**Kick-off: walking butterfly robot kit**

Our craft range has nothing that moves. Shops want a kit for children of six and over who like to colour, build and then play. It is a six-legged butterfly toy that walks and flaps its wings. We plan 100,000 kits a year.

What it has to do:

- Walk at 12 mm/s or more on a table or smooth floor, and flap each wing through at least 15° as it goes.
- Start on a clap and play short sounds.
- Offer two white wings to colour, each at least 90 × 45 mm.
- Go together without tools or glue, from no more than 30 pieces, and come apart again for rebuilding with a pull under 40 N.
- Survive a child holding a leg or a wing while it runs. The motor must not be left stalled.

Limits:

- Built size, with the wings moving: 125 mm wide, 120 mm long, 145 mm high.
- Mass under 90 g with cells.
- Supply of 4.5 V from replaceable standard cells, packed with the kit. One set gives at least 20 minutes of walking, in short runs.
- EN 71-1 and EN IEC 62115 apply. The cells may be reached only with a tool, and the fastener must stay with its cover.
- Factory cost of no more than €4.50, packed.

About us: we are a plastics toy moulder with hand assembly. The final line has screwdrivers and hand presses, some with heated tips, but no soldering. Each new mould is charged to this kit, so every one has to earn its place.

Please come back with a layout, the main pieces and how we make them, and an honest list of what still needs testing.

---

**What the child does to it**

At the 90 g limit the toy weighs 0.88 N. Walking is the light load. The heavy one is a hand that holds a leg or a wing while the motor runs, so something must slip before the motor stalls.

The kit splits in two. The factory closes motor, gears, grease, cells and wiring into one drive module. The child adds 24 pieces, which makes 25 against the 30 allowed.

Positions below start from the middle of the cross shaft: x to the toy's left, y to the tail, z up.

**Choices that shape the layout**

| Question | Chosen | Alternative, and why it loses |
|---|---|---|
| Cells | three LR44, 6 g | Three AAA weigh about 34 g: 80 − 6 + 34 = 108 g, over 90. Behind the motor they also make the toy 48.6 + 14.5 + 15 + 44.5 = 123 mm long, over 120. |
| Wing drive | cam on the leg shaft | A second motor needs its own gears. Its 0.04 A through the cells' 12 Ω costs another 0.5 V. |
| Reduction | worm and one spur pair | Spur pairs of 3.6 to 1 need four stages for 90 to 1. |
| Leg drive | one cross shaft with links | A shaft for each pair of legs means three geared shafts. |
| Wings | long side upright | A 90 mm side laid outward gives 180 mm of span, over 125. |

The cost limit decides the second and fourth rows.

**Six feet from two cranks**

Each end of the shaft carries a crank with a 3 mm throw, and the two stand opposite. The middle leg hangs on the crank pin. Front and rear legs rock on fixed pivots at y = −19 and 21.5, driven by links of 19.4 and 21.6 mm on 12 mm arms. A short second arm on the rear link holds the middle leg upright. The front and rear foot of one side then carry the toy together with the middle foot of the other, in turn with the other three.

The front leg rocks through about 31°, so its foot, 29.7 mm below the pivot, sweeps about 15 mm. I estimate 17 mm of travel a turn after slip. Lifting the whole toy on one crank takes 0.88 N × 3 mm = 2.6 mN m. With friction I allow 5. Doubling the throw would double the lifting torque.

The legs are flat, with arm, hub and shin in one plane, so left and right are the same piece. Front legs have a longer boss, because their link lies further in. Two leg moulds serve six legs.

**Torque from tired button cells**

A worm on a 25-tooth wheel, then 10 teeth on 36, give 25 × 3.6 = 90 to 1. At about 6,800 rpm loaded, the cranks turn at 75 rpm. The worm's lead angle is only 5°, so the legs hold when the motor stops.

The motor gives 4.5 mN m/A, and I expect the gears to pass 32%. New cells behind 12 Ω, the 17 Ω winding and some 2 Ω in board and leads allow 4.5 / 31 = 0.145 A at stall. Less 0.015 A idle, that is 0.13 × 4.5 × 90 × 0.32 = 17 mN m at the cranks. Part-used cells give about 13 and nearly spent ones 11.

**Slipping without losing step**

The clutch sits between output gear and shaft, so both cranks and the cam keep their phase when it slips. The spring presses with 2.3 N as six 35° ramps lift. Ramps alone give 2.3 × 2.8 mm × tan(35° + 8.5°) = 6.1 mN m. Friction on teeth, spigot and spring seat adds to that. I design for 9.5 and expect 7 to 12, to be tested.

At 9.5 mN m a link at right angles to the crank sees 9.5 / 3 = 3.2 N. The wing rod sees 9.5 / 1.25 = 7.6 N at mid-stroke. Near dead centre the clutch limits neither force, so what links, rod and snap pins bear there must be worked out before release.

**Wings that beat from the same shaft**

An eccentric with 1.25 mm of throw moves a forked rod by 2.5 mm. A pin on the rod works the forks of both wing seats, 5 mm from their hinges. The beat is 25° nominally and about 15° with all play taken up. The seats turn on 2.5 mm steel pins, and a screwed keeper holds them on when the back cover is off.

**Keeping the head from tipping it**

The nose reaches 48.6 mm ahead of the shaft, while a front leg at its rearmost stands only 19 mm ahead. The motor therefore lies in the abdomen. The cells lie across the chest, where they fit between the bay walls. The centre of mass has yet to be worked out against the standing feet.

**Pieces, materials and processes**

At 100,000 a year I expect moulds to pay for nearly everything, but each of the 25 different moulded pieces has yet to be costed against its mould. Gears, cam and clutch pair acetal with PA6.

| Pieces | Material | Process, and what it asks |
|---|---|---|
| Housing halves, covers, battery door, head halves, nose | ABS | injection moulded; 1.3 to 1.5 mm walls, 2 in the head; drafted ribs; the sloping hinge bores are drilled |
| Legs | PP | moulded flat, so that the snap pins' barbs and slits draw |
| Links, push rod, worm, output gear, wing keeper | acetal | moulded |
| Cranks, eccentric, compound gear, clutch half, wing seats | PA6 | moulded |
| Shoes; antennae | TPE; TPU | moulded; the shoes' undercuts strip by flexing |
| Wings | PET sheet, 0.4 mm | die cut; a moulding would have to flow well over 100 times its thickness, even from its middle |
| Cross shaft | C10C steel | headed to a 2 mm hexagon, nickel plated |
| Cell contacts | 301 spring steel | stamped, formed, plated |
| Clutch spring | spring steel | coiled |
| Board | FR4 | etched, machine placed |

Bought: motor, cells, switch, microphone, loudspeaker, plugs and sockets, steel pins, screws, insert and washer.

**Leads that never cross a joint**

Six leads run in pairs from cells, motor and loudspeaker to plugs on one board beside the motor. They are soldered before these parts reach the line, which then only pushes plugs in. Slotted ribs keep them off the gears. All of them stay inside the module.

**Closing it, opening it**

The housing parts through the shaft's axis. Contacts, loudspeaker, motor, board, gear train and rod are all laid in from above, and three screws close it. Hinge pins, wing seats and keeper follow, then cells and door. The door has a tab and a captive M2 screw in a brass insert.

The child hangs links, legs and shoes, clicks on the chest and back covers, closes the head round the neck, pushes in the nose and fits the coloured wings. The hooks and snap pins have sloping barbs so that they release again.

**Check against the brief**

| Target | Verdict |
|---|---|
| 125 × 120 × 145 mm | met: 112 wide, 104 long, under 130 high with the wings back |
| under 90 g | met by estimate: 80 g |
| 12 mm/s | to be tested; estimate 21 on new cells, 16 on nearly spent ones |
| 15° of flap | to be tested; 25° nominally, about 15° at worst play; for a margin, play must shrink or the cam's throw grow |
| wings 90 × 45 mm | met: 106 × 52; how pens take on PET is to be tested |
| clap and sounds | provided for; to be tested |
| 30 pieces, no tools or glue | met: 25 |
| pull under 40 N | to be tested; estimate 10 to 30 N |
| held leg or wing | to be tested; the clutch should slip first on new and part-used cells; open on nearly spent ones |
| 4.5 V, standard cells | met: three replaceable LR44, 3 × 1.5 V = 4.5 V |
| 20 minutes | to be tested; estimate 30 to 60 |
| EN 71-1, EN IEC 62115 | to be tested; door and captive screw are designed for them |
| €4.50 | not costed; pieces, moulds, line work and packing must be priced; served by one motor, shared legs, cranks and wings, and moulded joints |

Trade-offs, and what they leave open:

- Walking draws 0.04 A, far above the rated drain of LR44 cells. That is the price of the mass limit. If the cells give under 20 minutes, the motor's current must fall, or I must ask you about silver oxide SR44 cells.
- On nearly spent cells a tight clutch, at 12 mN m, could outlast the motor's 11. The brief forbids that stall, so a softer spring must keep the clutch below 11, or the controller must cut the motor at stall. Neither that nor a time limit on each run is in the model yet.
- The 10-tooth pinion has a tip land of only 0.15 mm and little tooth overlap; its strength at 12 mN m on the cranks is to be calculated.
- It walks forward only.

design.py (build123d, millimetres) builds the pieces and their assembly, and ends with product, the parts list, where each made piece names the folder of its shop programs. Its other words: bodies: what moves as one, the first standing still; joins: how the copies of a body hold; joints: a tree, each at 0 in the pose drawn; holds_by: the pair that keeps a setting, or hand, or load; flexible: thin and springy; loops: pins that close a linkage; couples: gears, screws, belts and cables; followers: pushed along until they touch; cables: drawn only; order: each copy with the way it comes from, and how far; show: about six seconds of the product at work; along: threaded on before the wire is fixed; pushed: stays until it is moved on; yearly: how many are made in a year; spec: the ratings, loads, sizes and flows of such a product; drives: what moves each axis; balances: it walks, flies, swims or balances. Part 1 of 3:

FILE: design.py
"""Walking butterfly robot kit: one motor works six legs and two wings."""
import functools
import math
from bisect import bisect
from itertools import accumulate

from build123d import *

# The body's origin is the middle of the cross shaft: x to its left, y to its tail, and the housing parts at z = 0.

ON_BASE = (Align.CENTER, Align.CENTER, Align.MIN)
DRAFT = 0.8  # on ribs and posts
PLAY = 0.2  # in moulded pivots, on diameter and endwise
PIN_PLAY = 0.15  # on diameter, round shafts, steel pins and pegs
SEAM = 0.1  # round covers
GEAR_PLAY = 0.1  # on diameter, in the greased bearings of the gear train
TIGHT, SLIP = 0.08, 0.05  # across flats: cranks and clutch half are pressed on the shaft, and the eccentric slides on
LEAD_IN = 0.3
PEG_D, PEG_L, POST_D = 2.2, 3.2, 4.2  # the pegs that locate head and antennae
HOOK_T, HOOK_W, HOOK_BARB, HOOK_TIP, HOOK_PLAY = 1, 3, 0.4, 1.6, 0.05  # covers, head and nose click on with these
HOOK_RAMP, HOOK_ROOT_R = 55, 0.5

# Skin of chest, waist and abdomen: y, half width, belly, back, fullness of belly and back
WALL = 1.5
SKIN = [
    (-14.5, 16.5, -14.3, 14.2, 2.8, 2.8),
    (-10, 15.8, -14.1, 14.2, 2.8, 2.9),
    (-5.5, 13.9, -13.7, 13.7, 2.9, 3.1),
    (-1, 13.6, -13.6, 13.2, 3, 3.1),
    (4.5, 13.7, -14, 14.6, 3, 2.9),
    (11, 14.3, -14.8, 16.3, 3, 2.6),
    (18, 14.6, -15, 17, 3, 2.4),
    (27, 14.4, -15, 15.8, 3, 2.3),
    (35, 13.4, -14.3, 13.3, 2.9, 2.3),
    (42, 11.8, -13.2, 11, 2.7, 2.3),
    (48, 9.2, -11.2, 7.8, 2.5, 2.2),
]
CHEST_DOME, TAIL_DOME = (12, 3.2), (7.5, 1.8)  # depth and fullness of the two ends
CHEST_Y = -23  # the housing's front wall, under the chest cover
CHEST_HOOK_GRIP = 6.2
CHEST_HOOK = (6.5, CHEST_Y + SEAM + CHEST_HOOK_GRIP, 6)  # where it catches
STRIP_W, STRIP_RISE, STRIP_R, STRIP_Z = 8.4, 0.9, 0.5, (-8.2, 10.2)
GROOVE_X, GROOVE_W, GROOVE_DEPTH, GROOVE_Z = 5.2, 1, 0.35, (-11, 8)  # beside the strip
DECK_Y, DECK_Z, DECK_SLOPE = (-1, 46), 9.5, 9  # the housing's top under the back cover
BACK_HOOK = (10, 28.5, 2.7)  # where it catches
NECK_Y, NECK_D, NECK_TOP, NECK_PIN_Z, NECK_PIN_D = -14.5, 9.4, 24, 21, 2.6
COLLAR_D, COLLAR_TOP, COLLAR_R = 13.4, 15.7, 0.9

# Legs and links
FRONT_Y, REAR_Y = -19, 21.5  # the fixed pivots
CRANK_R, CRANK_D, CRANK_X, CRANK_T = 3, 10.8, 14.3, 2.6
CRANK_HUB_D, CRANK_HUB_X, CRANK_FLOOR = 5, 10.5, 0.9  # the hubs are the shaft's journals, and the shaft's ends stop on their floors
CRANK_HUB_GROWTH = 0.08  # a hub is moulded so much smaller: the pressed shaft and damp air bring it to size
CRANK_FLANGE_D = 6.4  # behind the bearing, it keeps the crank in the housing when a leg is pulled off
BEARING_D, BEARING_X, END_FLOAT = 7.6, 11.6, 0.3  # each crank's disc and flange stand so far off the faces of its bearing
CRANK_ANGLE = -45  # the left crank; the right one stands opposite
PIVOT_D, LEG_PIN_D, SLIT, COLLAR_T = 4, 3, 1.2, 1.6
PIN_BARB, PIVOT_RAMP, LEG_PIN_RAMP, PIVOT_TIP = 0.3, 60, 65, 1  # snap pins let go at 15 to 30 N
PIVOT_ROOT_X = 18  # a fixed pivot is slit through its collar to here, so that its ABS prongs are 8 long and bend with 1.3% of strain
JOURNAL_D = 4.6  # of the crank pin, under the links
LINK_T, EYE_D, CRANK_EYE_D = 2, 6.6, 7.6
FRONT_LINK, FRONT_LINK_W = 19.4, 3.4
REAR_LINK, REAR_LINK_FORK = 21.6, 70  # its second arm holds the middle leg, at this angle
REAR_LINK_TAB = [(3.6, -3), (7.2, 0.9), (4.7, 3.9), (3.3, 2.7), (2.2, 2.6)]  # beyond the rear eye
FRONT_LINK_X = CRANK_X + CRANK_T + PLAY
REAR_LINK_X = FRONT_LINK_X + LINK_T + PLAY
LEG_X = 22.4  # inner face of the hubs
HUB_D, HUB_L, HUB_RECESS_D, HUB_RECESS = 7, 4, 5.2, 0.6
SLEEVE_D, SLEEVE_L = 6.2, 1  # behind the hub
COLLAR_X = LEG_X - SLEEVE_L - PLAY
ARM, ARM_T, ARM_W, ARM_BOSS_D, ARM_RIDGE = 12, 2.1, 3.8, 4.2, (1.4, 0.2)
SHIN = [(4.4, -4.2), (8.2, -5.2), (11.7, -8.4), (14.7, -13), (16.9, -18), (18, -22.8)]  # middle line, from the hub
SHIN_T, SHIN_W, FIN_W, FIN_TIP_R = 1.8, 3.2, 1.3, 0.3
SHOE_TIGHT, SHOE_BARB = 0.2, 0.3
FIN_START = (4.6, -3.6)
FIN = [((10.6, -4.1), (14.9, -7.1), (13.7, -8.1)), ((15.9, -9.5), (17.6, -11.7), (16.1, -12.5)), ((18.1, -14.2), (19.4, -16.6), (17.2, -17.7))]  # each tooth: crown, tip, notch
ANKLE_X, LEG_TIP, SOLE_DROP = SHIN[-1][0] + 0.1, -27.8, 29.7
SOLE = [(0, 8, 3.4, 3), (1.1, 8.1, 3.5, 3.1)]  # height, toe, half width, heel
WELT = [(1.1, 7.9, 3.3, 2.9), (2.1, 7.8, 3.25, 2.85)]
UPPER = [(2.1, 7.5, 3.05, 2.7), (2.9, 7, 2.95, 2.7), (3.9, 5.6, 2.75, 2.7), (5.3, 4.1, 2.45, 2.65), (7.6, 2.8, 2.15, 2.6)]
CUFF = [(-4, 6.9), (-2.4, 7.45), (-0.6, 6.7), (1.2, 6.1), (3.2, 6.4)]  # from the tongue, through the dip at the ankle, to the heel
LACES = [(-5.85, 3.7), (-4.75, 4.6), (-3.85, 5.6)]
LACE_D, LACE_W, LACE_BOW = 0.7, 2.8, 0.55
TREADS, TREAD_PITCH, TREAD = 7, 1.3, 0.45

# Head: side profile at the seam, and the widest point
HEAD = [(-16, 68), (-31, 65.5), (-41, 58.7), (-44.8, 46), (-45, 33), (-40.3, 22.5), (-29, 17.3), (-15, 15.9), (-0.6, 17.8), (8.4, 28), (11.3, 42), (8.4, 56), (-2, 65.8)]
HEAD_POLE, HEAD_HALF, HEAD_WALL = (-0.5, 39.5), 25.5, 2
EYE = [(-40.3, 43.5), (-36.8, 52.5), (-30, 56.3), (-22.5, 57), (-15.5, 55), (-9.5, 49.5), (-7, 41.5), (-8.8, 33.5), (-14.5, 28), (-24, 26.3), (-32, 28.8), (-37.8, 34.5)]
MOUTH = [(-50, 23.4), (-36.5, 23.4), (-37.4, 22), (-37.4, 18), (-50, 18)]
FACE_RECESS = 0.6
HEAD_PEGS = [(-35, 55.5), (0, 57), (2.5, 29), (-31.5, 26)]
HEAD_HOOK_X, HEAD_HOOK_Z, NECK_PIN_X = 1.4, (27.5, 56.5), 3.4  # where the halves catch, over the neck and under the antennae
NOSE = [(0, 35.3), (6.5, 34.7), (10.3, 31.3), (7.3, 26.2), (0, 23.7), (-7.3, 26.2), (-10.3, 31.3), (-6.5, 34.7)]
NOSE_Y, NOSE_Z, NOSE_L, NOSE_WALL = -38, 30.8, 10.6, 1.4
NOSE_HOOK, NOSE_HOOK_GRIP = (3.2, -38.9, NOSE_Z), 5.8
ANTENNA_Y, ANTENNA_D, ANTENNA_BALL = -15.5, 3.2, 6.3
ANTENNAE = [
    [(-4.2, 65), (-3.7, 70), (-1.9, 76), (-1.3, 81), (-3.4, 86), (-9, 90.3), (-17, 92), (-23.4, 90.3), (-25.9, 85.5), (-24.2, 80.3), (-19.5, 77), (-14.2, 76.2), (-10.8, 78), (-10.9, 81), (-12.8, 82.9)],
    [(4.2, 65), (4, 71.5), (4.7, 76.3), (7.6, 79.6), (12.5, 80.6), (18, 79.3), (21.7, 75.8), (22.3, 71.5), (20.3, 68), (16.3, 66.6), (12.7, 68), (11.4, 70.8), (12.4, 73), (14.7, 73.8)],
]
ANTENNA_FOOT_W, ANTENNA_FOOT_T, ANTENNA_FOOT_Z = 12.6, 3.6, (60, 67.2)
ANTENNA_PIN_Z = 61.6

# Wings: outline as runs of points, outward from the hinge and along it
WING_T = 0.4
WING = [
    [(-1.3, 44), (-0.9, 50.5), (2, 56), (11, 63), (21.5, 69.5), (35, 75.7), (46.3, 80)],
    [(46.3, 80), (50.3, 78.7), (48.8, 73.5)],
    [(48.8, 73.5), (50.5, 69.8), (47.3, 66.5)],
    [(47.3, 66.5), (48.7, 63.6), (47.3, 60.8)],
    [(47.3, 60.8), (47.9, 57.2), (45.5, 54)],
    [(45.5, 54), (47, 43.5), (42, 31.5), (30.5, 21.6)],
    [(30.5, 21.6), (38, 20.6), (40.5, 15), (38.2, 6)],
    [(38.2, 6), (37.3, -1), (30.8, -10.2)],
    [(30.8, -10.2), (31.6, -11.7), (34.2, -13), (33, -17), (30.5, -19), (28.3, -17.6), (25, -17), (20, -20)],
    [(20, -20), (13, -25.4), (9, -21), (9.3, -12), (6.5, -3.5), (3.6, 0.5)],  # clears the abdomen
]
HINGE_LEAN, HINGE_FROM_SHAFT, HINGE_X = 25, 37.5, 5
WING_SWEEP, WING_BEAT = 6, 25  # the beat begins so far forward of flat, and goes so far back
HINGE_PIN_D, HINGE_PIN_L, HINGE_RIDGE_D = 2.5, 16, 2.6  # ISO 8745 grooved pin; 10 N at the top of a seat put 200 MPa in it
HINGE_BOSS_D, HINGE_BORE_L, HINGE_BOSS_T = 5.4, 8, -12.4  # and 13 MPa on its boss
KEEPER_Y, KEEPER_Z, KEEPER_W, KEEPER_KEY = 22, (9, 12.6), 2.4, 1.1  # its screw; underside and top of its foot
KEEPER_NOSE = (-5, -0.8)  # over the forks, in front of the hinges
SEAT_HUB_D, SEAT_W, SEAT_T, SEAT_SPINE, SEAT_Z, FINGER_L = 5, 6.4, 3.2, 1.8, (0.5, 17.5), 4
WING_HOLE_D, WING_HOLE_X = 3, 3.2
FORK = {-1: (0.4, 1.3), 1: (2, 2.4)}  # right and left fork: height over the hinge boss, thickness
FORK_W, FORK_L, FORK_BEVEL = 5.4, 6.3, 0.5
SEAT_FOOT = HINGE_BOSS_T + PLAY / 2

# Gear train, 90 to 1; teeth, bearings, cam and clutch get silicone grease before the housing is closed
MODULE, PRESSURE_ANGLE, BACKLASH, OUTPUT_BACKLASH, DEDENDUM = 0.4, 20, 0.06, 0.09, 1.35
MESH_IN = 0.05  # the axles lie so much closer than the pitch circles ask: the tooth force takes up their play
WHEEL_TEETH, PINION_TEETH, OUTPUT_TEETH, SHIFT = 25, 10, 36, 0.3
WORM_D, WORM_L, WORM_BORE_D = 4.4, 7, 0.95
WORM_ROOM = 0.4  # over the motor's front stop, toward which its thrust draws it
LEAD = math.pi * MODULE
IDLER_Y = MODULE * (PINION_TEETH + OUTPUT_TEETH) / 2 - MESH_IN
WORM_Y = IDLER_Y + 3 * LEAD
IDLER_PIN_D, IDLER_PIN_L, IDLER_PIN_X = 1.5, 14, -2.6
IDLER_SEAT_Y = (IDLER_Y - 1.6, IDLER_Y + 1.6)
IDLER_X, IDLER_HUB_D = (-1.1, 9.2), 3  # hub and pinion end between two ribs of the lower housing
WHEEL_X, WHEEL_T, OUTPUT_X, OUTPUT_T = 2.5, 2.2, 6.8, 2
OUTPUT_HUB_D, OUTPUT_HUB_L = 5.6, 1  # the clutch spring's seat
SHAFT_AF, SHAFT_CHAMFER = 2, 0.4  # hexagon, which clocks cranks, eccentric and clutch half
SHAFT_D = SHAFT_AF / math.cos(math.radians(30))
SHAFT_L = 2 * (CRANK_X + CRANK_T - CRANK_FLOOR)
CLUTCH_D, CLUTCH_ID, CLUTCH_TEETH, CLUTCH_DEPTH, CLUTCH_RAMP, CLUTCH_LAND = 6.8, 4.6, 6, 0.5, 35, 0.3  # ramps in degrees from the face
CLUTCH_T = CRANK_HUB_X - OUTPUT_X - OUTPUT_T
SPIGOT_D, SPIGOT_L = 3.8, 1.7  # of the clutch half: the output gear turns and lifts on it
SPRING_D, SPRING_WIRE, SPRING_COILS, SPRING_FREE = 3.2, 0.3, 6, 7.9  # 0.56 N/mm: 2 N as fitted, 2.3 N on the ramps' tops
CAM_D, CAM_THROW, CAM_T = 6.6, 1.25, 3  # spacer and spring stay inside the cam's outline, clear of the fork
SPACER_D, CAM_KEY_L = 3.9, 5  # the spacer reaches to the right crank
SPRING_X = CAM_T / 2
SPRING_L = OUTPUT_X - OUTPUT_HUB_L - SPRING_X
ROD_T, ROD_PIN_D, ROD_FRONT_Z, ROD_REAR_Z, ROD_REST_Y = 2.2, 2.2, (1.8, 4.2), (-1.8, 0.9), (11.9, 33.2)
ROD_SLOT_X = (-ROD_T / 2 - PLAY / 2, ROD_T / 2 + PLAY / 2)

# Bought units and their places
MOTOR_D, MOTOR_FLATS, MOTOR_L, MOTOR_BOSS_D, MOTOR_BOSS, MOTOR_SHAFT_D, MOTOR_SHAFT_L, MOTOR_TAG_X = 12, 10, 15, 4, 0.7, 1, 7, 4  # N20 can
MOTOR_X, MOTOR_Y, MOTOR_Z = WHEEL_X + WHEEL_T / 2, 14.5, -(MODULE * WHEEL_TEETH + WORM_D) / 2
SADDLE_Y, MOTOR_PLAY = (16, 27), 0.15
CELL_D, CELL_H, CELLS = 11.6, 5.4, 3  # IEC LR44
BAY_Y, BAY_Z, BAY_R, BAY_HALF, BAY_WALL = -15.3, -4, CELL_D / 2 + 0.15, 10.2, 1.3
BAY_TOP = BAY_Z + BAY_R + BAY_WALL + 0.05
CONTACT_T, CONTACT_W, CONTACT_X, CONTACT_PEG_D, CONTACT_HOLE_D = 0.15, 4, 5.3, 1.6, 1.75
STAKE_D, STAKE_H = 2.9, 0.75  # the head that holds a contact down
CONTACT_FREE = 12  # degrees that the leaf is bent further than it sits, to follow cells of 5 to 5.4
CONTACT_FOOT, CONTACT_TAG, CONTACT_TIP, CONTACT_BENDS = 3.5, (3.8, 9), 2.3, ((103, 0.6), (55, 1))  # bends: angle and inner radius
DOOR_Z, DOOR_END, DOOR_SLIDE, DOOR_SCREW_Y, DOOR_TAB_W, DOOR_TAB_Z = -9.5, -1.3, 1.9, -4.8, 5, (-11.3, -10.1)
DOOR_HEAD_Z, DOOR_WASHER_Z, INSERT_Z = DOOR_Z - 2.5, DOOR_Z - 1.4, DOOR_Z + 1.8  # seats of the captive screw, its washer and its insert
DOOR_SCREW_L, DOOR_THREAD_L, DOOR_WAIST_D = 7, 2.6, 1.45  # it leaves the insert after 2.7, and its thread's shoulder meets the washer after 3
WASHER_D, WASHER_BORE_D, WASHER_T, WASHER_TIGHT = 3.4, 1.55, 0.3, 0.05  # its tabs spring over the thread and close on the waist
BOARD_X, BOARD_Y, BOARD_Z, BOARD_L, BOARD_H, BOARD_T = -6.2, 16, -4.1, 26, 13.8, 1
BOARD_SLOT_X = (BOARD_X - PLAY / 2, BOARD_X + BOARD_T + PLAY / 2)
SWITCH_AT, MIC_AT = (2.5, -4), (-4, 3.6)  # on the board
SWITCH_L, SWITCH_W, SWITCH_H, SWITCH_LEVER, SWITCH_TRAVEL, SWITCH_PITCH = 8.5, 3.7, 3.5, (2, 1.5, 5), 2, 2.5
SWITCH_DISH = (5, 10, 0.5)  # for the fingertip, round the lever
MIC_D, MIC_H, MIC_PITCH, MIC_CLOTH = 6, 5, 2.54, (4.4, 0.2)
SOCKETS_AT = {"cells": (-9.5, -0.85), "motor": (2.2, -0.85), "speaker": (7.2, -0.85)}  # on the board, mouths up at the seam
SOCKET_W, SOCKET_H, SOCKET_Y, SOCKET_PITCH, SOCKET_HOLE = 4.25, 3.5, (-1.05, 4.45), 1.25, 0.55  # Molex PicoBlade, 2 pins
PLUG_NOSE, PLUG_BACK, PLUG_KEY, PLUG_TIGHT = (3.2, 3, 2.4), (1, 3.2), 0.9, 0.04
LEAD_HOLE, WIRE_D, WIRE_SLOT, WIRE_BEND = 0.9, 0.7, 1, 2.2
CELL_GUIDE, SPEAKER_GUIDE = (-9, -4.4, 2.4), (-4.6, ROD_REST_Y[1], -3.8)  # floors of the slots that hold the leads
SPEAKER_D, SPEAKER_H, SPEAKER_Y, SPEAKER_Z, SPEAKER_PAD, GRILLE_D = 13, 3, 41.6, -8.6, (4.9, 1.2), 2.4
SCREW_D, SCREW_L, SCREW_HEAD_D, CLEARANCE_D, PILOT_D, COLUMN_D = 2, 8, 4.2, 2.3, 1.6, 6.6
SCREWS = [(0, BAY_Y, 3.9), (9.2, 34.8, -7), (-9.2, 34.8, -7)]  # x, y and the level of the head's seat
INSERT_D, INSERT_L = 3, 3  # M2 heat-set insert

RIDE = 32.7  # the cross shaft over the floor
HINGE_WAY = Vector(0, -math.sin(math.radians(HINGE_LEAN)), math.cos(math.radians(HINGE_LEAN)))
HINGES = Rot(HINGE_LEAN, 0, 0) * Pos(0, HINGE_FROM_SHAFT, 0)  # z runs along the wing hinges, midway between them
ROD_PIN = HINGE_X * math.tan(math.radians(WING_SWEEP))  # behind the hinges, with the wings forward


def section(y, half, belly, back, full_belly, full_back, side):
    """The skin's outline at y. Both halves lean in from the seam, for draft; side 1 or -1 gives the upper or lower one."""
    edges = []
    for high, power in ((back, full_back), (belly, full_belly)):
        lean = 0.025 * abs(high)
        turns = [k * math.pi / 200 for k in range(201)]
        rise = [abs(math.sin(t)) ** (2 / power) if 0 < k < 200 else 0 for k, t in enumerate(turns)]
        fine = [Vector((half - lean * r) * math.copysign(abs(math.cos(t)) ** (2 / power), math.cos(t)), y, high * r) for t, r in zip(turns, rise)]
        run = [0, *accumulate((b - a).length for a, b in zip(fine, fine[1:]))]
        spots = [(bisect(run, s := run[-1] * k / 12) - 1, s) for k in range(1, 12)]
        points = [fine[0], *(fine[i] + (fine[i + 1] - fine[i]) * ((s - run[i]) / (run[i + 1] - run[i])) for i, s in spots), fine[-1]]
        ways = [Vector(-lean, 0, way * high).normalized() * (run[-1] / 12) for way in (1, -1)]
        edges.append(Edge.make_spline(points, ways, parameters=list(range(13)), scale=False))
    return Wire([edges[side < 0], Edge.make_line((-half, y, 0), (half, y, 0))] if side else edges)


def domed(row, depth, full):
    """Rows that close an end of the skin."""
    return [(row[0] + depth * (1 - f**full) ** (1 / full), *(size * f for size in row[1:4]), *row[4:]) for f in (0.94, 0.86, 0.75, 0.6, 0.45, 0.3, 0.12)]


def even(rows, count=34):
    """Rows at even steps, on curves that pass through the given ones and never overshoot them."""
    steps = [math.hypot(b[0] - a[0], max(abs(v - u) for u, v in zip(a[1:4], b[1:4]))) for a, b in zip(rows, rows[1:])]
    rates = [[(v - u) / h for u, v in zip(a, b)] for a, b, h in zip(rows, rows[1:], steps)]
    slopes = [rates[0], *([2 * p * q / (p + q) if p * q > 0 else 0 for p, q in zip(a, b)] for a, b in zip(rates, rates[1:])), rates[-1]]
    out = []
    for i in range(count):
        s, k = i * sum(steps) / (count - 1), 0
        while k < len(steps) - 1 and s > steps[k]:
            s, k = s - steps[k], k + 1
        t, h = s / steps[k], steps[k]
        out.append([(1 + 2 * t) * (1 - t) ** 2 * a + t * (1 - t) ** 2 * h * p + t * t * (3 - 2 * t) * b + t * t * (t - 1) * h * q for a, b, p, q in zip(rows[k], rows[k + 1], slopes[k], slopes[k + 1])])
    return out


@functools.cache
def skin(inset=0.0, side=0):
    """The body as one solid, inset by so much."""
    rows = []
    for before, row, after in zip(SKIN[:1] + SKIN, SKIN, SKIN[1:] + SKIN[-1:]):
        sizes = [row[i] - math.copysign(1, row[i]) * inset * math.hypot(1, (after[i] - before[i]) / (after[0] - before[0])) for i in (1, 2, 3)]
        rows.append((row[0], *sizes, *row[4:]))
    rows = domed(rows[0], inset - CHEST_DOME[0], CHEST_DOME[1])[::-1] + rows + domed(rows[-1], TAIL_DOME[0] - inset, TAIL_DOME[1])
    return Solid.make_loft([section(*row, side) for row in even(rows)])


def pebble(plane, outline, pole, height, inset=0.0, full=2.0):
    """A dome on a closed outline, which draws in to the pole at that height, inset by so much."""
    rim = Edge.make_spline([Vector(p) for p in outline], periodic=True)
    inward = inset * math.copysign(1, Face(Wire([rim])).normal_at().Z)
    points = [rim.position_at(k / 28) + Vector(0, 0, inward).cross(rim.tangent_at(k / 28)) for k in range(28)]
    top, pole, rings = height - inset * math.copysign(1, height), Vector(pole), []
    for k in range(12):
        angle = math.radians(k * 87.5 / 11)
        rise = math.sin(angle)
        size = (1 - rise**full) ** (1 / full) * (1 - 0.02 * rise)
        ring = [pole + (p - pole) * size + Vector(0, 0, top * rise) for p in points]
        rings.append(Wire([Edge.make_spline([plane.from_local_coords(p) for p in ring], periodic=True)]))
    return Solid.make_loft(rings)


@functools.cache
def skull(side, inset=0.0):
    """The left (1) or right (-1) half of the head as one solid."""
    return pebble(Plane.YZ, HEAD, HEAD_POLE, side * HEAD_HALF, inset)


@functools.cache
def snout(inset=0.0):
    return pebble(Plane.XZ.offset(-NOSE_Y), NOSE, (0, NOSE_Z), NOSE_L, inset, full=2.3)


def block(x, y, z):
    """A box between the pairs x, y and z."""
    return Solid.make_box(*(abs(b - a) for a, b in (x, y, z)), Plane((min(x), min(y), min(z))))


def frustum(x, y, levels):
    """Between the pairs x and y, grown by so much at each level."""
    ends = []
    for z, grown in levels:
        x0, x1, y0, y1 = min(x) - grown, max(x) + grown, min(y) - grown, max(y) + grown
        ends.append(Wire.make_polygon([(x0, y0, z), (x1, y0, z), (x1, y1, z), (x0, y1, z)]))
    return Solid.make_loft(ends, ruled=True)


def rib(x, y, tip, root):
    """A rib, or the pocket that one leaves, between the pairs x and y at the level of its tip; it thickens toward its root."""
    return frustum(x, y, ((tip, 0), (root, abs(root - tip) * math.tan(math.radians(DRAFT)))))


def flare(x, y, mouth, way, size):
    """The lead-in of a slot that opens upward (1) or downward (-1) at that level."""
    return frustum(x, y, ((mouth - way * 1.5 * (size + 0.2), -0.2), (mouth + way * 0.15, size + 0.1)))


def post(d, tip, root, draft=DRAFT):
    """A round post or hole of that diameter at its tip, which thickens toward its root."""
    way = Vector(root) - Vector(tip)
    plane = Plane(tip, z_dir=way)
    if not draft:
        return Solid.make_cylinder(d / 2, way.length, plane)
    return Solid.make_cone(d / 2, d / 2 + way.length * math.tan(math.radians(draft)), way.length, plane)


def peg(d, foot, tip, lead_in=0.4):
    """A straight peg with a lead-in at its tip."""
    way = Vector(tip) - Vector(foot)
    with BuildPart() as part:
        Cylinder(d / 2, way.length, align=ON_BASE)
        chamfer(part.edges().sort_by(Axis.Z)[-1], lead_in)
    return part.part.moved(Plane(foot, z_dir=way).location)


def hook_places(catch, way, barb=1):
    """A left and a right hook: z is the way in, and x points to the barb, which faces out (1) or in (-1)."""
    return [Plane((hand * catch[0], *catch[1:]), x_dir=(hand * barb, 0, 0), z_dir=way).location for hand in (1, -1)]


def hook_notch(grip, reach=1.5, across=(-HOOK_W / 2 - 0.3, HOOK_W / 2 + 0.3), root=0.0):
    """The notch behind a hook's barb, with that radius at its root. Its ramp lets a pair of hooks go at 10 to 25 N, for rebuilding."""
    run = 1 / math.tan(math.radians(HOOK_RAMP))
    outline = Face(Wire.make_polygon([(x, across[0], z) for x, z in ((0, -grip), (reach, -grip), (reach, run), (1, run), (0, 0))]))
    if root:
        outline = outline.fillet_2d(root, outline.vertices().sort_by_distance((0, across[0], -grip))[:1])
    return Solid.extrude(outline, (0, across[1] - across[0], 0))


def hook_blade(length):
    """A hook before its notch is cut."""
    lead_in = Wire.make_polygon([(x, -HOOK_W, z) for x, z in ((-0.1, HOOK_TIP), (2 * HOOK_BARB + 0.1, 2 * HOOK_BARB + 0.4 - HOOK_TIP), (2, HOOK_TIP + 1), (-0.1, HOOK_TIP + 1))])
    return rib((-HOOK_T, HOOK_BARB), (-HOOK_W / 2, HOOK_W / 2), HOOK_TIP, -length) - Solid.extrude(Face(lead_in), (0, 2 * HOOK_W, 0))


def hook_window(reach=8, grip=None):
    """The way right through for a hook, with room for it to bend, and a lead-in round the root of one with that grip."""
    x, y = (-HOOK_T - HOOK_BARB - PLAY, HOOK_PLAY), (-HOOK_W / 2 - 0.15, HOOK_W / 2 + 0.15)
    slope, tip = math.tan(math.radians(DRAFT)), HOOK_TIP + PLAY
    levels = [(tip, 0), (HOOK_ROOT_R + 0.2 - grip, 0), (-grip, HOOK_ROOT_R), (-reach, HOOK_ROOT_R)] if grip else [(tip, 0), (-reach, 0)]
    return frustum(x, y, [(z, grown - z * slope) for z, grown in levels])


CHEST_HOOKS, BACK_HOOKS, NOSE_HOOKS = hook_places(CHEST_HOOK, (0, 1, 0)), hook_places(BACK_HOOK, (0, 0, -1)), hook_places(NOSE_HOOK, (0, 1, 0), -1)
HEAD_HOOKS = [Plane((HEAD_HOOK_X, y, z), x_dir=(0, 0, barb), z_dir=(1, 0, 0)).location for y, z, barb in zip((NECK_Y, ANTENNA_Y), HEAD_HOOK_Z, (-1, 1))]


def bore(d, mouth, end, reach=1):
    """A straight hole with a lead-in; what cuts it stands out of the mouth by reach."""
    way, r = Vector(end) - Vector(mouth), d / 2
    with BuildPart() as hole:
        with BuildSketch(Plane.XZ):
            Polygon((0, -reach), (r + LEAD_IN, -reach), (r + LEAD_IN, 0), (r, LEAD_IN), (r, way.length), (0, way.length), align=None)
        revolve(axis=Axis.Z)
    return hole.part.moved(Plane(mouth, z_dir=way).location)


def hex_bore(af, mouth, end, angle=0, reach=1):
    """A hexagon along z for the cross shaft, its corners at that angle, with a lead-in."""
    r = af / 2 / math.cos(math.radians(30)) + 0.15
    with BuildPart() as hole:
        with BuildSketch(Plane.XZ):
            Polygon((0, -reach), (r, -reach), (r, 0), (af / 2 - 0.1, 1.5 * LEAD_IN), (0, 1.5 * LEAD_IN), align=None)
        revolve(axis=Axis.Z)
        with BuildSketch():
            RegularPolygon(af / 2, 6, major_radius=False, rotation=math.copysign(1, end - mouth) * angle)
        extrude(amount=abs(end - mouth))
    return hole.part.moved(Plane((0, 0, mouth), x_dir=(1, 0, 0), z_dir=(0, 0, end - mouth)).location)


def split_pin(d, grip, ramp=PIVOT_RAMP, tip=PIVOT_TIP):
    """A snap pin along +x. Its two barbs, at +y and -y, catch behind an eye that ends at grip, and let go under a firm pull."""
    reach, run = d / 2 + PLAY / 2 + PIN_BARB, 1 / math.tan(math.radians(ramp))
    with BuildPart() as pin:
        for x, across, up in ((0, d / 2, d / 2), (grip - run * PLAY / 2, d / 2, d / 2), (grip + run * PIN_BARB, reach, d / 2), (grip + run * PIN_BARB + 0.2, reach, d / 2), (grip + tip, d / 2 - 0.1, d / 2 - 0.3)):
            with BuildSketch(Plane.YZ.offset(x)):
                with BuildLine():
                    for way in (1, -1):
                        ThreePointArc((0, up), (way * across, 0), (0, -up))
                make_face()
        loft(ruled=True)
    return pin.part


def slit(start, end):
    """The slit that leaves a snap pin its two prongs, round at its root."""
    with BuildPart() as gap:
        with BuildSketch():
            with Locations(((start + end) / 2, 0)):
                SlotOverall(end - start, SLIT)
        extrude(amount=HUB_D, both=True)
    return gap.part


def deck_z(y):
    return DECK_Z - y * math.tan(math.radians(DECK_SLOPE))


def well(grown=0.0):
    """What the back cover takes of the skin."""
    front, rear, lean = DECK_Y[0] - grown, DECK_Y[1] + grown, 0.5
    side = Wire.make_polygon([(-30, front, deck_z(front) - grown), (-30, rear, deck_z(rear) - grown), (-30, rear + lean, 25), (-30, front - lean, 25)])
    return Solid.extrude(Face(side), (60, 0, 0))


def back_room():
    """The well, less the seam at the cover's two ends."""
    return well(-SEAM).translate((0, 0, 0.02 - SEAM))


def bib(grown=0.0):
    """What the chest cover takes of the skin."""
    y, lean = CHEST_Y + grown, 0.45
    side = Wire.make_polygon([(-30, y + lean, -30), (-30, y, 0), (-30, y + lean, 30), (-30, -40, 30), (-30, -40, -30)])
    return Solid.extrude(Face(side), (60, 0, 0))


def bay(grown=0.0):
    """The room of the cells, open downward."""
    half, r = BAY_HALF + grown, BAY_R + grown
    with BuildPart() as room:
        with BuildSketch(Plane.YZ):
            with BuildLine():
                ThreePointArc((BAY_Y - r, BAY_Z), (BAY_Y, BAY_Z + r), (BAY_Y + r, BAY_Z))
                Polyline((BAY_Y + r, BAY_Z), (BAY_Y + r + 0.2, -20), (BAY_Y - r - 0.2, -20), (BAY_Y - r, BAY_Z))
            make_face()
        extrude(amount=half + 1, both=True)
        add(rib((-half, half), (-30, 0), BAY_Z + r + 1, -20), mode=Mode.INTERSECT)
    return room.part


def door_recess(grown=0.0):
    return rib((-BAY_HALF - 0.3 - grown, BAY_HALF + 0.3 + grown), (BAY_Y - BAY_R - 0.1 - grown, DOOR_END + DOOR_SLIDE + grown), DOOR_Z + grown, -20)


def motor_outline(play=0.0):
    with BuildSketch() as outline:
        Circle((MOTOR_D + play) / 2)
        Rectangle(2 * MOTOR_D, MOTOR_FLATS, mode=Mode.INTERSECT)
    return outline.sketch


def pivot_stems(side):
    """Half of each pivot's stem: a plate on the seam, with one gusset below and two above. The upper half carries the pivot."""
    stems, end = [], COLLAR_X - COLLAR_T - PLAY * (side < 0)
    gussets = [(way * (SLIT / 2 + 0.15), way * (SLIT / 2 + 1.05)) for way in (1, -1)] if side > 0 else [(-0.95, 0.95)]
    for hand in (1, -1):
        for y, high in ((FRONT_Y, 4.6), (REAR_Y, 7)):
            stems.append(rib((hand * 12, hand * end), (y - 2.6, y + 2.6), side * 1.1, 0))
            outline = Face(Wire.make_polygon([(hand * x, y - 2, side * z) for x, z in ((12, 0), (end, 0), (end, 2.7), (12, high))]))
            stems += [Solid.extrude(outline, (0, 4, 0)) & rib((-30, 30), (y + a, y + b), side * 8, -side) for a, b in gussets]
    return stems


def shaft_seats():
    """Half in each housing: the bearings of the cranks' hubs and the gear pin, and the microphone's sound hole."""
    return [
        *[post(CRANK_HUB_D + GEAR_PLAY, (hand * CRANK_HUB_X, 0, 0), (hand * 20, 0, 0), 0) for hand in (1, -1)],
        post(IDLER_PIN_D + 0.05, (IDLER_PIN_X - 0.1, IDLER_Y, 0), (IDLER_PIN_X + IDLER_PIN_L + 0.1, IDLER_Y, 0), 0),
        post(1.8, (-20, BOARD_Y + MIC_AT[0], 0), (-10, BOARD_Y + MIC_AT[0], 0), 0),
    ]


def thrust_faces(side):
    """Half rings outside the bearings, behind the cranks."""
    face = CRANK_X - END_FLOAT
    return [post(BEARING_D, (hand * (face - WALL), 0, 0), (hand * face, 0, 0), 0) & rib((-face + 0.06, face - 0.06), (-5, 5), side * 4, 0) for hand in (1, -1)]


def door_screw_slot(grown=0.0):
    """Under the insert: the loosened screw's tip slides along it with the door."""
    with BuildPart() as slot:
        with BuildSketch(Plane.XY.offset(INSERT_Z)):
            with Locations((0, DOOR_SCREW_Y + DOOR_SLIDE / 2)):
                SlotCenterToCenter(DOOR_SLIDE, CLEARANCE_D + 2 * grown, rotation=90)
        extrude(amount=DOOR_Z - INSERT_Z - 1)
    return slot.part


def shaft_bearings(root):
    return [rib((hand * BEARING_X, hand * 16), (-CRANK_HUB_D / 2 - 1.5, CRANK_HUB_D / 2 + 1.5), 0, root) for hand in (1, -1)]


def board_ends(inner, outer):
    """For both ends of the board: from so far inside its edge to so far outside."""
    return [(BOARD_Y + way * (BOARD_L / 2 - inner), BOARD_Y + way * (BOARD_L / 2 + outer)) for way in (1, -1)]


def make_lower_moulding():
    floor, idler, board = -16, IDLER_SEAT_Y, BOARD_SLOT_X
    lever = (BOARD_X - SWITCH_W / 2, BOARD_Y + SWITCH_AT[0])
    with BuildPart() as inside:  # ribs and bosses
        for y in SADDLE_Y:  # motor cradle
            add(rib((MOTOR_X - MOTOR_D / 2 - 1.1, 16), (y - 0.55, y + 0.55), MOTOR_Z, floor))
        add(rib((MOTOR_X - 3.3, MOTOR_X + 3.3), (MOTOR_Y - 1.25, MOTOR_Y - 0.15), MOTOR_Z - WORM_D / 2 - MODULE - WORM_ROOM, floor))
        add(rib((MOTOR_X - 2.6, MOTOR_X + 2.6), (MOTOR_Y + MOTOR_L + 0.15, MOTOR_Y + MOTOR_L + 1.25), MOTOR_Z - MOTOR_BOSS_D / 2 - 0.1, floor))
        extrude(Plane.XZ.offset(-MOTOR_Y) * Pos(MOTOR_X, MOTOR_Z) * motor_outline(MOTOR_PLAY), -MOTOR_L, mode=Mode.SUBTRACT)
        gear = (IDLER_X[0] - PLAY, IDLER_X[1] + PLAY)
        add(rib((IDLER_PIN_X - 1, gear[0]), (idler[0], ROD_REST_Y[0]), 0, floor))  # bearings of the gear pin, which locate the gear
        add(rib((gear[1], 16), idler, 0, floor))
        add(flare(gear, (idler[0] - 1, ROD_REST_Y[0]), 0, 1, LEAD_IN), mode=Mode.SUBTRACT)
        add(shaft_bearings(floor))
        for way in (1, -1):  # cheeks that take the push on the switch
            y = lever[1] + way * (SWITCH_L / 2 + 2 * PLAY)
            add(rib((-16, BOARD_X - 0.6), (y, y + way * 1.1), BOARD_Z + SWITCH_AT[1] + SWITCH_H / 2, floor))
        for y, groove in zip(board_ends(1, 1.3), board_ends(3, 0.1)):  # grooved posts for the board
            add(rib((board[0] - 1.1, board[1] + 1.1), y, BOARD_Z - 1, floor))
            add([rib(board, groove, BOARD_Z - BOARD_H / 2, 0), flare(board, groove, BOARD_Z - 1, 1, 0.5)], mode=Mode.SUBTRACT)
        for x, y, level in zip(((-2.5, 0.1), (SPEAKER_GUIDE[0] - 1.6, 2.6)), ROD_REST_Y, (ROD_FRONT_Z[0], ROD_REAR_Z[0])):  # rests of the push rod: a cheek in front, a fork behind
            add(rib(x, (y - 0.6, y + 0.6), level + 1.8, floor))
            add([rib(ROD_SLOT_X, (y - 1, y + 1), level - PLAY / 2, level + 3), flare(ROD_SLOT_X, (y - 1, y + 1), level + 1.8, 1, 0.5)], mode=Mode.SUBTRACT)
        add(rib((CELL_GUIDE[0] - 1.6, CELL_GUIDE[0] + 1.6), (CELL_GUIDE[1] - 0.6, CELL_GUIDE[1] + 0.6), CELL_GUIDE[2] + 2.6, floor))  # lifts the cells' leads over the shaft
        for x, y, z in (CELL_GUIDE, SPEAKER_GUIDE):
            add(rib((x - WIRE_SLOT / 2, x + WIRE_SLOT / 2), (y - 1, y + 1), z, z + 5), mode=Mode.SUBTRACT)
        add(post(SPEAKER_D + 4, (0, SPEAKER_Y, SPEAKER_Z + 1.2), (0, SPEAKER_Y, floor)))  # seat of the loudspeaker
        add(post(SPEAKER_D + PLAY, (0, SPEAKER_Y, SPEAKER_Z), (0, SPEAKER_Y, 0)), mode=Mode.SUBTRACT)
        add(post(SPEAKER_D - 2.4, (0, SPEAKER_Y, floor), (0, SPEAKER_Y, SPEAKER_Z + 1)), mode=Mode.SUBTRACT)
        for x, y, z in SCREWS[1:]:
            add(post(COLUMN_D, (x, y, z + 2.5), (x, y, floor)))
        add(rib((-BAY_HALF - BAY_WALL, BAY_HALF + BAY_WALL), (CHEST_Y - 2, BAY_Y + BAY_R + BAY_WALL), 0, floor))
        add(door_recess(BAY_WALL))
        add(post(2 * INSERT_D, (0, DOOR_SCREW_Y, INSERT_Z + INSERT_L), (0, DOOR_SCREW_Y, floor)))
        add(rib((-2.2, 2.2), (BAY_Y + BAY_R + 0.5, DOOR_SCREW_Y), INSERT_Z + INSERT_L, floor))  # joins the insert's boss to the bay
        add(post(CLEARANCE_D + 2 * BAY_WALL, (0, DOOR_SCREW_Y + DOOR_SLIDE, INSERT_Z + BAY_WALL), (0, DOOR_SCREW_Y + DOOR_SLIDE, floor)))
        add(skin(WALL / 2, -1) + block((-11, 11), (-20, 40), (-1, 6)), mode=Mode.INTERSECT)
        add(bib(WALL / 2), mode=Mode.SUBTRACT)
    with BuildPart() as roof:  # of the cell bay
        add(bay(BAY_WALL))
        add(rib((-BAY_HALF - 1, BAY_HALF + 1), (BAY_Y - 3, BAY_Y + 3), BAY_TOP, 0))
        add(post(COLUMN_D, (0, BAY_Y, SCREWS[0][2] + 2.5), (0, BAY_Y, 0)))
        add(rib((-2.5, 2.5), (BAY_Y + BAY_R + 0.2, BAY_Y + BAY_R + BAY_WALL), 5, -1))  # keeps the black lead from the push rod
        for hand in (1, -1):
            add(peg(CONTACT_PEG_D, (hand * CONTACT_X, BAY_Y, BAY_TOP - 0.5), (hand * CONTACT_X, BAY_Y, BAY_TOP + CONTACT_T + STAKE_H * (STAKE_D / CONTACT_PEG_D) ** 2), 0.2))
        split(bisect_by=Plane.XY, keep=Keep.TOP)
    with BuildPart() as housing:
        add(skin(0, -1))
        add(pivot_stems(-1))
        add(bib(), mode=Mode.SUBTRACT)
        add(skin(WALL, -1) - bib(WALL - 0.1), mode=Mode.SUBTRACT)
        add([inside.part, roof.part, *thrust_faces(-1)])
        add([bay(), door_recess(), *shaft_seats()], mode=Mode.SUBTRACT)
        add(contact_windows(), mode=Mode.SUBTRACT)
        add(door_slot(), mode=Mode.SUBTRACT)
        for x, y, z in SCREWS:  # counterbore, clearance hole, and the socket that locates the upper half
            add(post(SCREW_HEAD_D, (x, y, z), (x, y, min(z - 4, 2 * z - 2))), mode=Mode.SUBTRACT)
            add(post(CLEARANCE_D, (x, y, z - 1), (x, y, z + 2), 0), mode=Mode.SUBTRACT)
            add(post(POST_D + 0.15, (x, y, z + WALL), (x, y, z + 3), 8), mode=Mode.SUBTRACT)
        add(bore(INSERT_D, (0, DOOR_SCREW_Y, INSERT_Z + INSERT_L), (0, DOOR_SCREW_Y, INSERT_Z)), mode=Mode.SUBTRACT)  # for the M2 insert, which the screw draws against its floor
        add(door_screw_slot(), mode=Mode.SUBTRACT)
        with BuildSketch(Plane.XY.offset(floor)):  # grille
            with Locations((0, SPEAKER_Y)):
                Circle(GRILLE_D / 2)
                with PolarLocations(3.6, 6):
                    Circle(GRILLE_D / 2)
        extrude(amount=SPEAKER_Z - floor, mode=Mode.SUBTRACT)
        with BuildSketch(Plane.XY.offset(floor)):  # slot for the switch's lever
            with Locations(lever):
                RectangleRounded(SWITCH_LEVER[1] + 1, SWITCH_LEVER[0] + SWITCH_TRAVEL + 1, 0.5)
        extrude(amount=5.5, mode=Mode.SUBTRACT)
        with BuildSketch(Plane.XY.offset(floor)):
            with Locations(lever):
                RectangleRounded(*SWITCH_DISH[:2], 1.5)
        add(extrude(amount=6, mode=Mode.PRIVATE) - skin(SWITCH_DISH[2], -1), mode=Mode.SUBTRACT)
    return housing.part


def make_lower_housing():
    with BuildPart() as housing:
        add(make_lower_moulding())
        with Locations(*[(hand * CONTACT_X, BAY_Y, BAY_TOP + CONTACT_T) for hand in (1, -1)]):  # the pegs, heat-staked over the contacts
            Cylinder(STAKE_D / 2, 4, align=ON_BASE, mode=Mode.SUBTRACT)
            Cylinder(STAKE_D / 2, STAKE_H, align=ON_BASE)
    return housing.part


def contact_windows():
    return [rib((hand * 7.7, hand * BAY_HALF), (BAY_Y - CONTACT_W / 2 - 0.15, BAY_Y + CONTACT_W / 2 + 0.15), BAY_TOP + 1, 0) for hand in (1, -1)]


def door_slot(reach=CHEST_Y - 1):
    return block((-DOOR_TAB_W / 2 - PLAY, DOOR_TAB_W / 2 + PLAY), (reach, BAY_Y - BAY_R), (DOOR_TAB_Z[0] - SEAM, DOOR_TAB_Z[1] + SEAM))


def hinge_mouth(hand):
    """Where a hinge pin's bore begins."""
    return (HINGES * Pos(hand * HINGE_X, 0, HINGE_BOSS_T)).position

def make_upper_moulding():
    top, idler, board = 18, IDLER_SEAT_Y, BOARD_SLOT_X
    hinge_y, hinge_top = hinge_mouth(1).Y, Plane(HINGES * Pos(0, 0, HINGE_BOSS_T))
    with BuildPart() as inside:  # ribs and bosses
        add(rib((IDLER_PIN_X - 1, IDLER_X[0] - 2.5 * PLAY), idler, 0, top))  # caps of the gear pin's bearings, set back from gear and rod
        add(rib((IDLER_X[1] + 2.5 * PLAY, 16), idler, 0, top))
        for y, level in ((IDLER_Y, ROD_FRONT_Z[1]), (ROD_REST_Y[1] - 1.6, ROD_REAR_Z[1])):  # hold the rod down
            add(rib((-2.3, ROD_T / 2), (y - 0.6, y + 0.6), level + PLAY, top))
        for hand in (1, -1):  # tie the hinge bosses to the wall
            add(rib((hand * HINGE_X, hand * 16), (hinge_y + 0.4, hinge_y + 1.6), 0.2, top))
        add(shaft_bearings(top))
        for y, groove in zip(board_ends(1, 0), board_ends(3, 1)):  # forks over the board
            mouth = BOARD_Z + BOARD_H / 2 - 2.2
            add(rib((board[0] - 1.5, board[1] + 1.5), y, mouth, top))
            add([rib(board, groove, BOARD_Z + BOARD_H / 2 + PLAY, 0), flare(board, groove, mouth, -1, 0.8)], mode=Mode.SUBTRACT)
        for hand in (1, -1):  # the covers' hooks catch behind these
            x, y, z = BACK_HOOK
            add(rib((hand * (x - 0.2), hand * 16), (y - HOOK_W / 2 + 0.2, y + HOOK_W / 2 - 0.2), z, top))
            x, y, z = CHEST_HOOK
            add(rib((hand * (x - 0.2), hand * (x + 1.4)), (CHEST_Y, y - HOOK_PLAY), z - HOOK_W / 2, top))
        add(skin(WALL / 2, 1), mode=Mode.INTERSECT)
        mouth, guide = MOTOR_Z + MOTOR_FLATS / 2 + MOTOR_PLAY, (SADDLE_Y[0] - 1, SADDLE_Y[0] + 1)
        for x, y in zip((-2.9, MOTOR_X - 2), SADDLE_Y):  # hold the motor down; the front one is also the fork that guides the rod
            add(rib((x, MOTOR_X + 2), (y - 0.55, y + 0.55), mouth, deck_z(y)))
        add([rib(ROD_SLOT_X, guide, ROD_FRONT_Z[1] + 2 * PLAY, mouth - 1), flare(ROD_SLOT_X, guide, mouth, -1, 1)], mode=Mode.SUBTRACT)
        for (x, y, z), root in zip(SCREWS, (SKIN[0][3] - 1, 3.5, 3.5)):
            add(post(POST_D, (x, y, z + WALL), (x, y, root)))
        add([well(WALL / 2), bib(WALL / 2)], mode=Mode.SUBTRACT)
    with BuildPart() as bosses:  # for the hinge pins
        half, end = HINGE_BOSS_D / 2, hinge_mouth(1) - HINGE_WAY * HINGE_BORE_L
        for x in (HINGE_X, -HINGE_X):
            add(rib((x - half, x + half), (hinge_y - 4, end.Y + half - 0.3), end.Z - 1.6, deck_z(hinge_y) - WALL + 0.4))
            add(post(HINGE_BOSS_D - 0.1, (x, hinge_y + 1, 8), (x, hinge_y + 1, 2)))
        split(bisect_by=hinge_top, keep=Keep.BOTTOM)
        split(bisect_by=Plane(HINGES * Plane.XZ.offset(half).location), keep=Keep.BOTTOM)
    with BuildPart() as spot_faces:  # for the wing seats' hubs
        for x in (HINGE_X, -HINGE_X):
            add(post(SEAT_HUB_D + 1.4, (x, hinge_y, 2), (x, hinge_y, 9)))
        split(bisect_by=hinge_top, keep=Keep.TOP)
    with BuildPart() as collar:
        add(post(COLLAR_D, (0, NECK_Y, COLLAR_TOP), (0, NECK_Y, 11), 6))
        fillet(collar.edges().sort_by(Axis.Z)[-1], COLLAR_R)
    with BuildPart() as pivot:
        add(post(EYE_D, (-COLLAR_T, 0, 0), (0, 0, 0), 0))
        add(split_pin(PIVOT_D, LEG_X + HUB_L - HUB_RECESS + PLAY / 2 - COLLAR_X))
    with BuildPart() as housing:
        add(skin(0, 1))
        add([*pivot_stems(1), collar.part])
        add(post(NECK_D, (0, NECK_Y, NECK_TOP), (0, NECK_Y, COLLAR_TOP - 1)))
        add([well(), bib()], mode=Mode.SUBTRACT)
        add(skin(WALL, 1) - well(WALL) - bib(WALL - 0.1), mode=Mode.SUBTRACT)
        add(spot_faces.part, mode=Mode.SUBTRACT)
        add([inside.part, bosses.part, *thrust_faces(1)])
        seat, root = KEEPER_Z[1] - WALL, deck_z(KEEPER_Y) - WALL / 2  # the wing keeper's post, and the rib that clocks it
        add(post(POST_D, (0, KEEPER_Y, seat), (0, KEEPER_Y, root)))
        add(rib((-KEEPER_KEY / 2, KEEPER_KEY / 2), (KEEPER_Y - COLUMN_D / 2, KEEPER_Y), seat - 0.5, root + 0.3))
        add(bore(PILOT_D, (0, KEEPER_Y, seat), (0, KEEPER_Y, root - WALL)), mode=Mode.SUBTRACT)
        for y in (FRONT_Y, REAR_Y):
            with Locations(Pos(COLLAR_X, y, 0), Pos(-COLLAR_X, y, 0) * Rot(0, 0, 180)):
                add(pivot.part)
                add(slit(PIVOT_ROOT_X - COLLAR_X, 7), mode=Mode.SUBTRACT)
        add(post(NECK_D - 2 * WALL, (0, NECK_Y, SKIN[0][3]), (0, NECK_Y, NECK_TOP + 1)), mode=Mode.SUBTRACT)
        add([neck_hole(), *shaft_seats()], mode=Mode.SUBTRACT)
        with Locations(*CHEST_HOOKS):
            add(hook_window(grip=CHEST_HOOK_GRIP), mode=Mode.SUBTRACT)
        with Locations(*BACK_HOOKS):
            add(hook_window(), mode=Mode.SUBTRACT)
        for x, y, z in SCREWS:
            add(post(PILOT_D - 0.06, (x, y, z + SCREW_L + 0.7), (x, y, z + 1), 0.5), mode=Mode.SUBTRACT)
            add(bore(PILOT_D + 0.1, (x, y, z + WALL), (x, y, z + WALL + 0.8)), mode=Mode.SUBTRACT)
        with BuildSketch():  # slot for the rod's pin
            with Locations((0, hinge_y + 0.6)):
                RectangleRounded(ROD_PIN_D + 0.8, 9.6, 0.6)
            with Locations((0, hinge_y - 4.1)):  # room for the forks' swing
                RectangleRounded(9.4, 3.6, 0.6)
        extrude(amount=6, mode=Mode.SUBTRACT)
    return housing.part


def make_upper_housing():
    with BuildPart() as housing:
        add(make_upper_moulding())
        for mouth in map(hinge_mouth, (1, -1)):  # the sloping bores of the hinge pins are drilled
            add(bore(HINGE_PIN_D, mouth, mouth - HINGE_WAY * HINGE_BORE_L), mode=Mode.SUBTRACT)
    return housing.part


def neck_hole(reach=8):
    return post(NECK_PIN_D + PIN_PLAY, (-8, NECK_Y, NECK_PIN_Z), (reach, NECK_Y, NECK_PIN_Z), 0)


def keeper_keyway():
    half = KEEPER_KEY / 2 + PLAY / 2
    return rib((-half, half), (KEEPER_Y - COLUMN_D, KEEPER_Y), KEEPER_Z[1] - WALL - 0.3, KEEPER_Z[0] - 1)


def make_wing_keeper():
    """Screwed to the upper housing. Its nose lies over the forks, and keeps both wing seats on their pins."""
    low, high = KEEPER_Z
    front, rear = (tuple((HINGES * Pos(0, y, HINGE_BOSS_T + sum(FORK[1]) + PLAY)).position)[1:] for y in KEEPER_NOSE)
    with BuildPart() as keeper:
        with BuildSketch(Plane.YZ):
            Polygon((KEEPER_Y, low), (front[0] - 3, low), front, rear, (rear[0] + 0.1, low), (rear[0], low + 1.4), (front[0] - 3, high), (KEEPER_Y, high), align=None)
        extrude(amount=KEEPER_W, both=True)
        add(frustum((-KEEPER_W / 2, KEEPER_W / 2), (0, 50), ((low - 4, -0.06), (low, 0), (low + 4, -0.06))), mode=Mode.INTERSECT)
        add(post(COLUMN_D - 0.1, (0, KEEPER_Y, high), (0, KEEPER_Y, low)))
        add(bore(POST_D + PIN_PLAY, (0, KEEPER_Y, low), (0, KEEPER_Y, high - WALL)), mode=Mode.SUBTRACT)
        add(keeper_keyway(), mode=Mode.SUBTRACT)
        add(post(CLEARANCE_D, (0, KEEPER_Y, low), (0, KEEPER_Y, high + 1), 0), mode=Mode.SUBTRACT)
    return keeper.part


def chest_notches(reach=1.5):
    return [place * hook_notch(CHEST_HOOK_GRIP, reach, root=HOOK_ROOT_R) for place in CHEST_HOOKS]


def back_notches(reach=1.5):
    return [place * hook_notch(4, reach) - back_room() for place in BACK_HOOKS]


def make_chest_cover():
    with BuildPart() as strip:
        with BuildSketch(Plane.XZ.offset(-CHEST_Y)) as outline:
            with Locations((0, sum(STRIP_Z) / 2)):
                Rectangle(STRIP_W, STRIP_Z[1] - STRIP_Z[0])
            fillet(outline.vertices().group_by(Axis.Y)[-1], STRIP_W / 2 - 0.3)
            fillet(outline.vertices().group_by(Axis.Y)[0], 1)
        extrude(amount=6, taper=5)
        add(skin(-STRIP_RISE), mode=Mode.INTERSECT)
        fillet([e for e in strip.edges() if e.bounding_box().max.Y < CHEST_Y - STRIP_R], STRIP_R)
    with BuildPart() as grooves:
        with BuildSketch(Plane.XZ.offset(-CHEST_Y)):
            with Locations(*[(hand * GROOVE_X, sum(GROOVE_Z) / 2) for hand in (1, -1)]):
                SlotOverall(GROOVE_Z[1] - GROOVE_Z[0], GROOVE_W, rotation=90)
        extrude(amount=6)
        add(skin(GROOVE_DEPTH), mode=Mode.SUBTRACT)
    with BuildPart() as cover:
        add([skin() - grooves.part, strip.part])
        add(skin(WALL), mode=Mode.SUBTRACT)
        add(bib(-0.02), mode=Mode.INTERSECT)
        add([place * hook_blade(CHEST_HOOK_GRIP + 3) & skin(WALL / 2) for place in CHEST_HOOKS])
        add(chest_notches(), mode=Mode.SUBTRACT)
    return cover.part


def make_back_cover():
    with BuildPart() as cover:
        add(skin(0, 1))
        add(skin(WALL, 1), mode=Mode.SUBTRACT)
        add(back_room(), mode=Mode.INTERSECT)
        add([place * hook_blade(12) & skin(WALL / 2, 1) for place in BACK_HOOKS])
        add(back_notches(), mode=Mode.SUBTRACT)
        with BuildSketch(Plane.XY.offset(6)):  # openings for the wing seats
            with Locations(*[(hand * HINGE_X, hinge_mouth(hand).Y - 3.9) for hand in (1, -1)]):
                RectangleRounded(SEAT_W + 0.8, 10, 1.2)
        extrude(amount=12, mode=Mode.SUBTRACT)
    return cover.part


def make_battery_door():
    front, top = BAY_Y - BAY_R + 0.05, DOOR_Z - 0.02
    with BuildPart() as inside:
        add(rib((-12, 12), (front - 1, front + 1.2), DOOR_TAB_Z[1], -16))
        add(rib((-12, 12), (BAY_Y - 0.55, BAY_Y + 0.55), BAY_Z - BAY_R, -16))  # carries the cells
        add(post(COLUMN_D, (0, DOOR_SCREW_Y, top), (0, DOOR_SCREW_Y, -16)))
        add(skin(WALL / 2, -1), mode=Mode.INTERSECT)
    with BuildPart() as door:
        add(skin(0, -1))
        add(skin(WALL, -1), mode=Mode.SUBTRACT)
        add(inside.part)
        add(block((-BAY_HALF - 0.1, BAY_HALF + 0.1), (front, DOOR_END), (-20, top)), mode=Mode.INTERSECT)
        add(block((-DOOR_TAB_W / 2, DOOR_TAB_W / 2), (front - DOOR_SLIDE + 0.4, front + 0.6), DOOR_TAB_Z))
        add(post(SCREW_HEAD_D + PLAY, (0, DOOR_SCREW_Y, DOOR_HEAD_Z), (0, DOOR_SCREW_Y, -16)), mode=Mode.SUBTRACT)
        add(post(CLEARANCE_D, (0, DOOR_SCREW_Y, 0), (0, DOOR_SCREW_Y, -16), 0), mode=Mode.SUBTRACT)
        add(bore(WASHER_D - WASHER_TIGHT, (0, DOOR_SCREW_Y, top), (0, DOOR_SCREW_Y, DOOR_WASHER_Z)), mode=Mode.SUBTRACT)
    return door.part


def head_notches(side):
    """For the neck, and for the antennae's foot."""
    half_w, half_t = ANTENNA_FOOT_W / 2 + SEAM, ANTENNA_FOOT_T / 2 + SEAM
    slot = rib((-ANTENNA_PIN_Z - 2.5, -75), (ANTENNA_Y - half_t, ANTENNA_Y + half_t), side * half_w, -side).rotate(Axis.Y, 90)
    return [post(NECK_D + 0.4, (0, NECK_Y, 10), (0, NECK_Y, NECK_PIN_Z - 2.3), 0), slot]


def head_latch(side):
    """On the right a hook with a web behind it, on the left the channel that it enters."""
    if side < 0:
        return hook_blade(HEAD_HALF) + rib((-5, -0.5), (-0.5, 0.5), -5.7, -HEAD_HALF)
    mouth, half = 0.15 - HEAD_HOOK_X, HOOK_W / 2 + 0.3
    return rib((0.1, 1.3), (-half - 1.1, half + 1.1), mouth, HEAD_HALF) + [rib((-3, 1), (way * half, way * (half + 1.1)), mouth, HEAD_HALF) for way in (1, -1)]


def head_catch(side, reach=2):
    """The notch of the hook, or the window in the channel."""
    return hook_notch(HEAD_HOOK_X, reach) if side < 0 else block((0, reach), (-HOOK_W / 2 - 0.15, HOOK_W / 2 + 0.15), (0, HOOK_TIP + PLAY))


def head_half(side):
    """The left half has the sockets and catches, the right half the pegs and hooks."""
    far = side * HEAD_HALF
    foot = ANTENNA_FOOT_W / 2 + SEAM
    with BuildPart() as inside:  # posts for the other half, the nose, the neck and the antennae
        for y, z in HEAD_PEGS:
            add(post(POST_D if side > 0 else POST_D - 1.2, (0, y, z), (far, y, z), 1))
        add(rib((-NOSE_Z - HOOK_W + 0.2, -NOSE_Z + HOOK_W - 0.2), (-50, NOSE_HOOK[1] - HOOK_PLAY), 0, far).rotate(Axis.Y, 90))
        add(post(POST_D - 0.6, (side * (NECK_D / 2 + 0.2), NECK_Y, NECK_PIN_Z), (far, NECK_Y, NECK_PIN_Z), 1))
        add(post(POST_D, (side * foot, ANTENNA_Y, ANTENNA_PIN_Z), (far, ANTENNA_Y, ANTENNA_PIN_Z), 1))
        with Locations(*HEAD_HOOKS):
            add(head_latch(side))
        add(skull(side, HEAD_WALL - 0.5), mode=Mode.INTERSECT)
    with BuildPart() as recesses:
        with BuildSketch(Plane.YZ.offset(-side)):
            with BuildLine():
                Spline(*EYE, periodic=True)
            make_face()
            Polygon(*MOUTH[::-1], align=None)
        extrude(amount=far * 1.2, dir=(1, 0, 0))
        add(skull(side, FACE_RECESS), mode=Mode.SUBTRACT)
        split(bisect_by=Plane.YZ, keep=Keep.TOP if side > 0 else Keep.BOTTOM)
    with BuildPart() as half:
        add(skull(side))
        add(recesses.part, mode=Mode.SUBTRACT)
        add(skull(side, HEAD_WALL), mode=Mode.SUBTRACT)
        add(inside.part)
        with Locations(*HEAD_HOOKS):
            if side < 0:
                add(hook_blade(HEAD_HOOK_X + 1))
            add(head_catch(side), mode=Mode.SUBTRACT)
        add(head_notches(side), mode=Mode.SUBTRACT)
        add(nose_window(side), mode=Mode.SUBTRACT)
        add(peg(NECK_PIN_D, (side * (NECK_D / 2 + 1), NECK_Y, NECK_PIN_Z), (side * NECK_PIN_X, NECK_Y, NECK_PIN_Z), 0.3))
        add(post(PEG_D + 0.1, (side * (foot + PEG_L), ANTENNA_Y, ANTENNA_PIN_Z), (side * foot - side, ANTENNA_Y, ANTENNA_PIN_Z)), mode=Mode.SUBTRACT)
        for y, z in HEAD_PEGS:
            if side > 0:
                add(bore(PEG_D + PIN_PLAY, (0, y, z), (PEG_L + PLAY, y, z)), mode=Mode.SUBTRACT)
                add(post(PEG_D - 0.5, (9.5, y, z), (PEG_L, y, z), 1), mode=Mode.SUBTRACT)  # cored on, against sink
            else:
                add(peg(PEG_D, (-1, y, z), (PEG_L, y, z)))
    return half.part


def make_left_head_half():
    return head_half(1)


def make_right_head_half():
    return head_half(-1)


def nose_window(side, reach=8):
    return NOSE_HOOKS[side < 0] * hook_window(reach, NOSE_HOOK_GRIP)
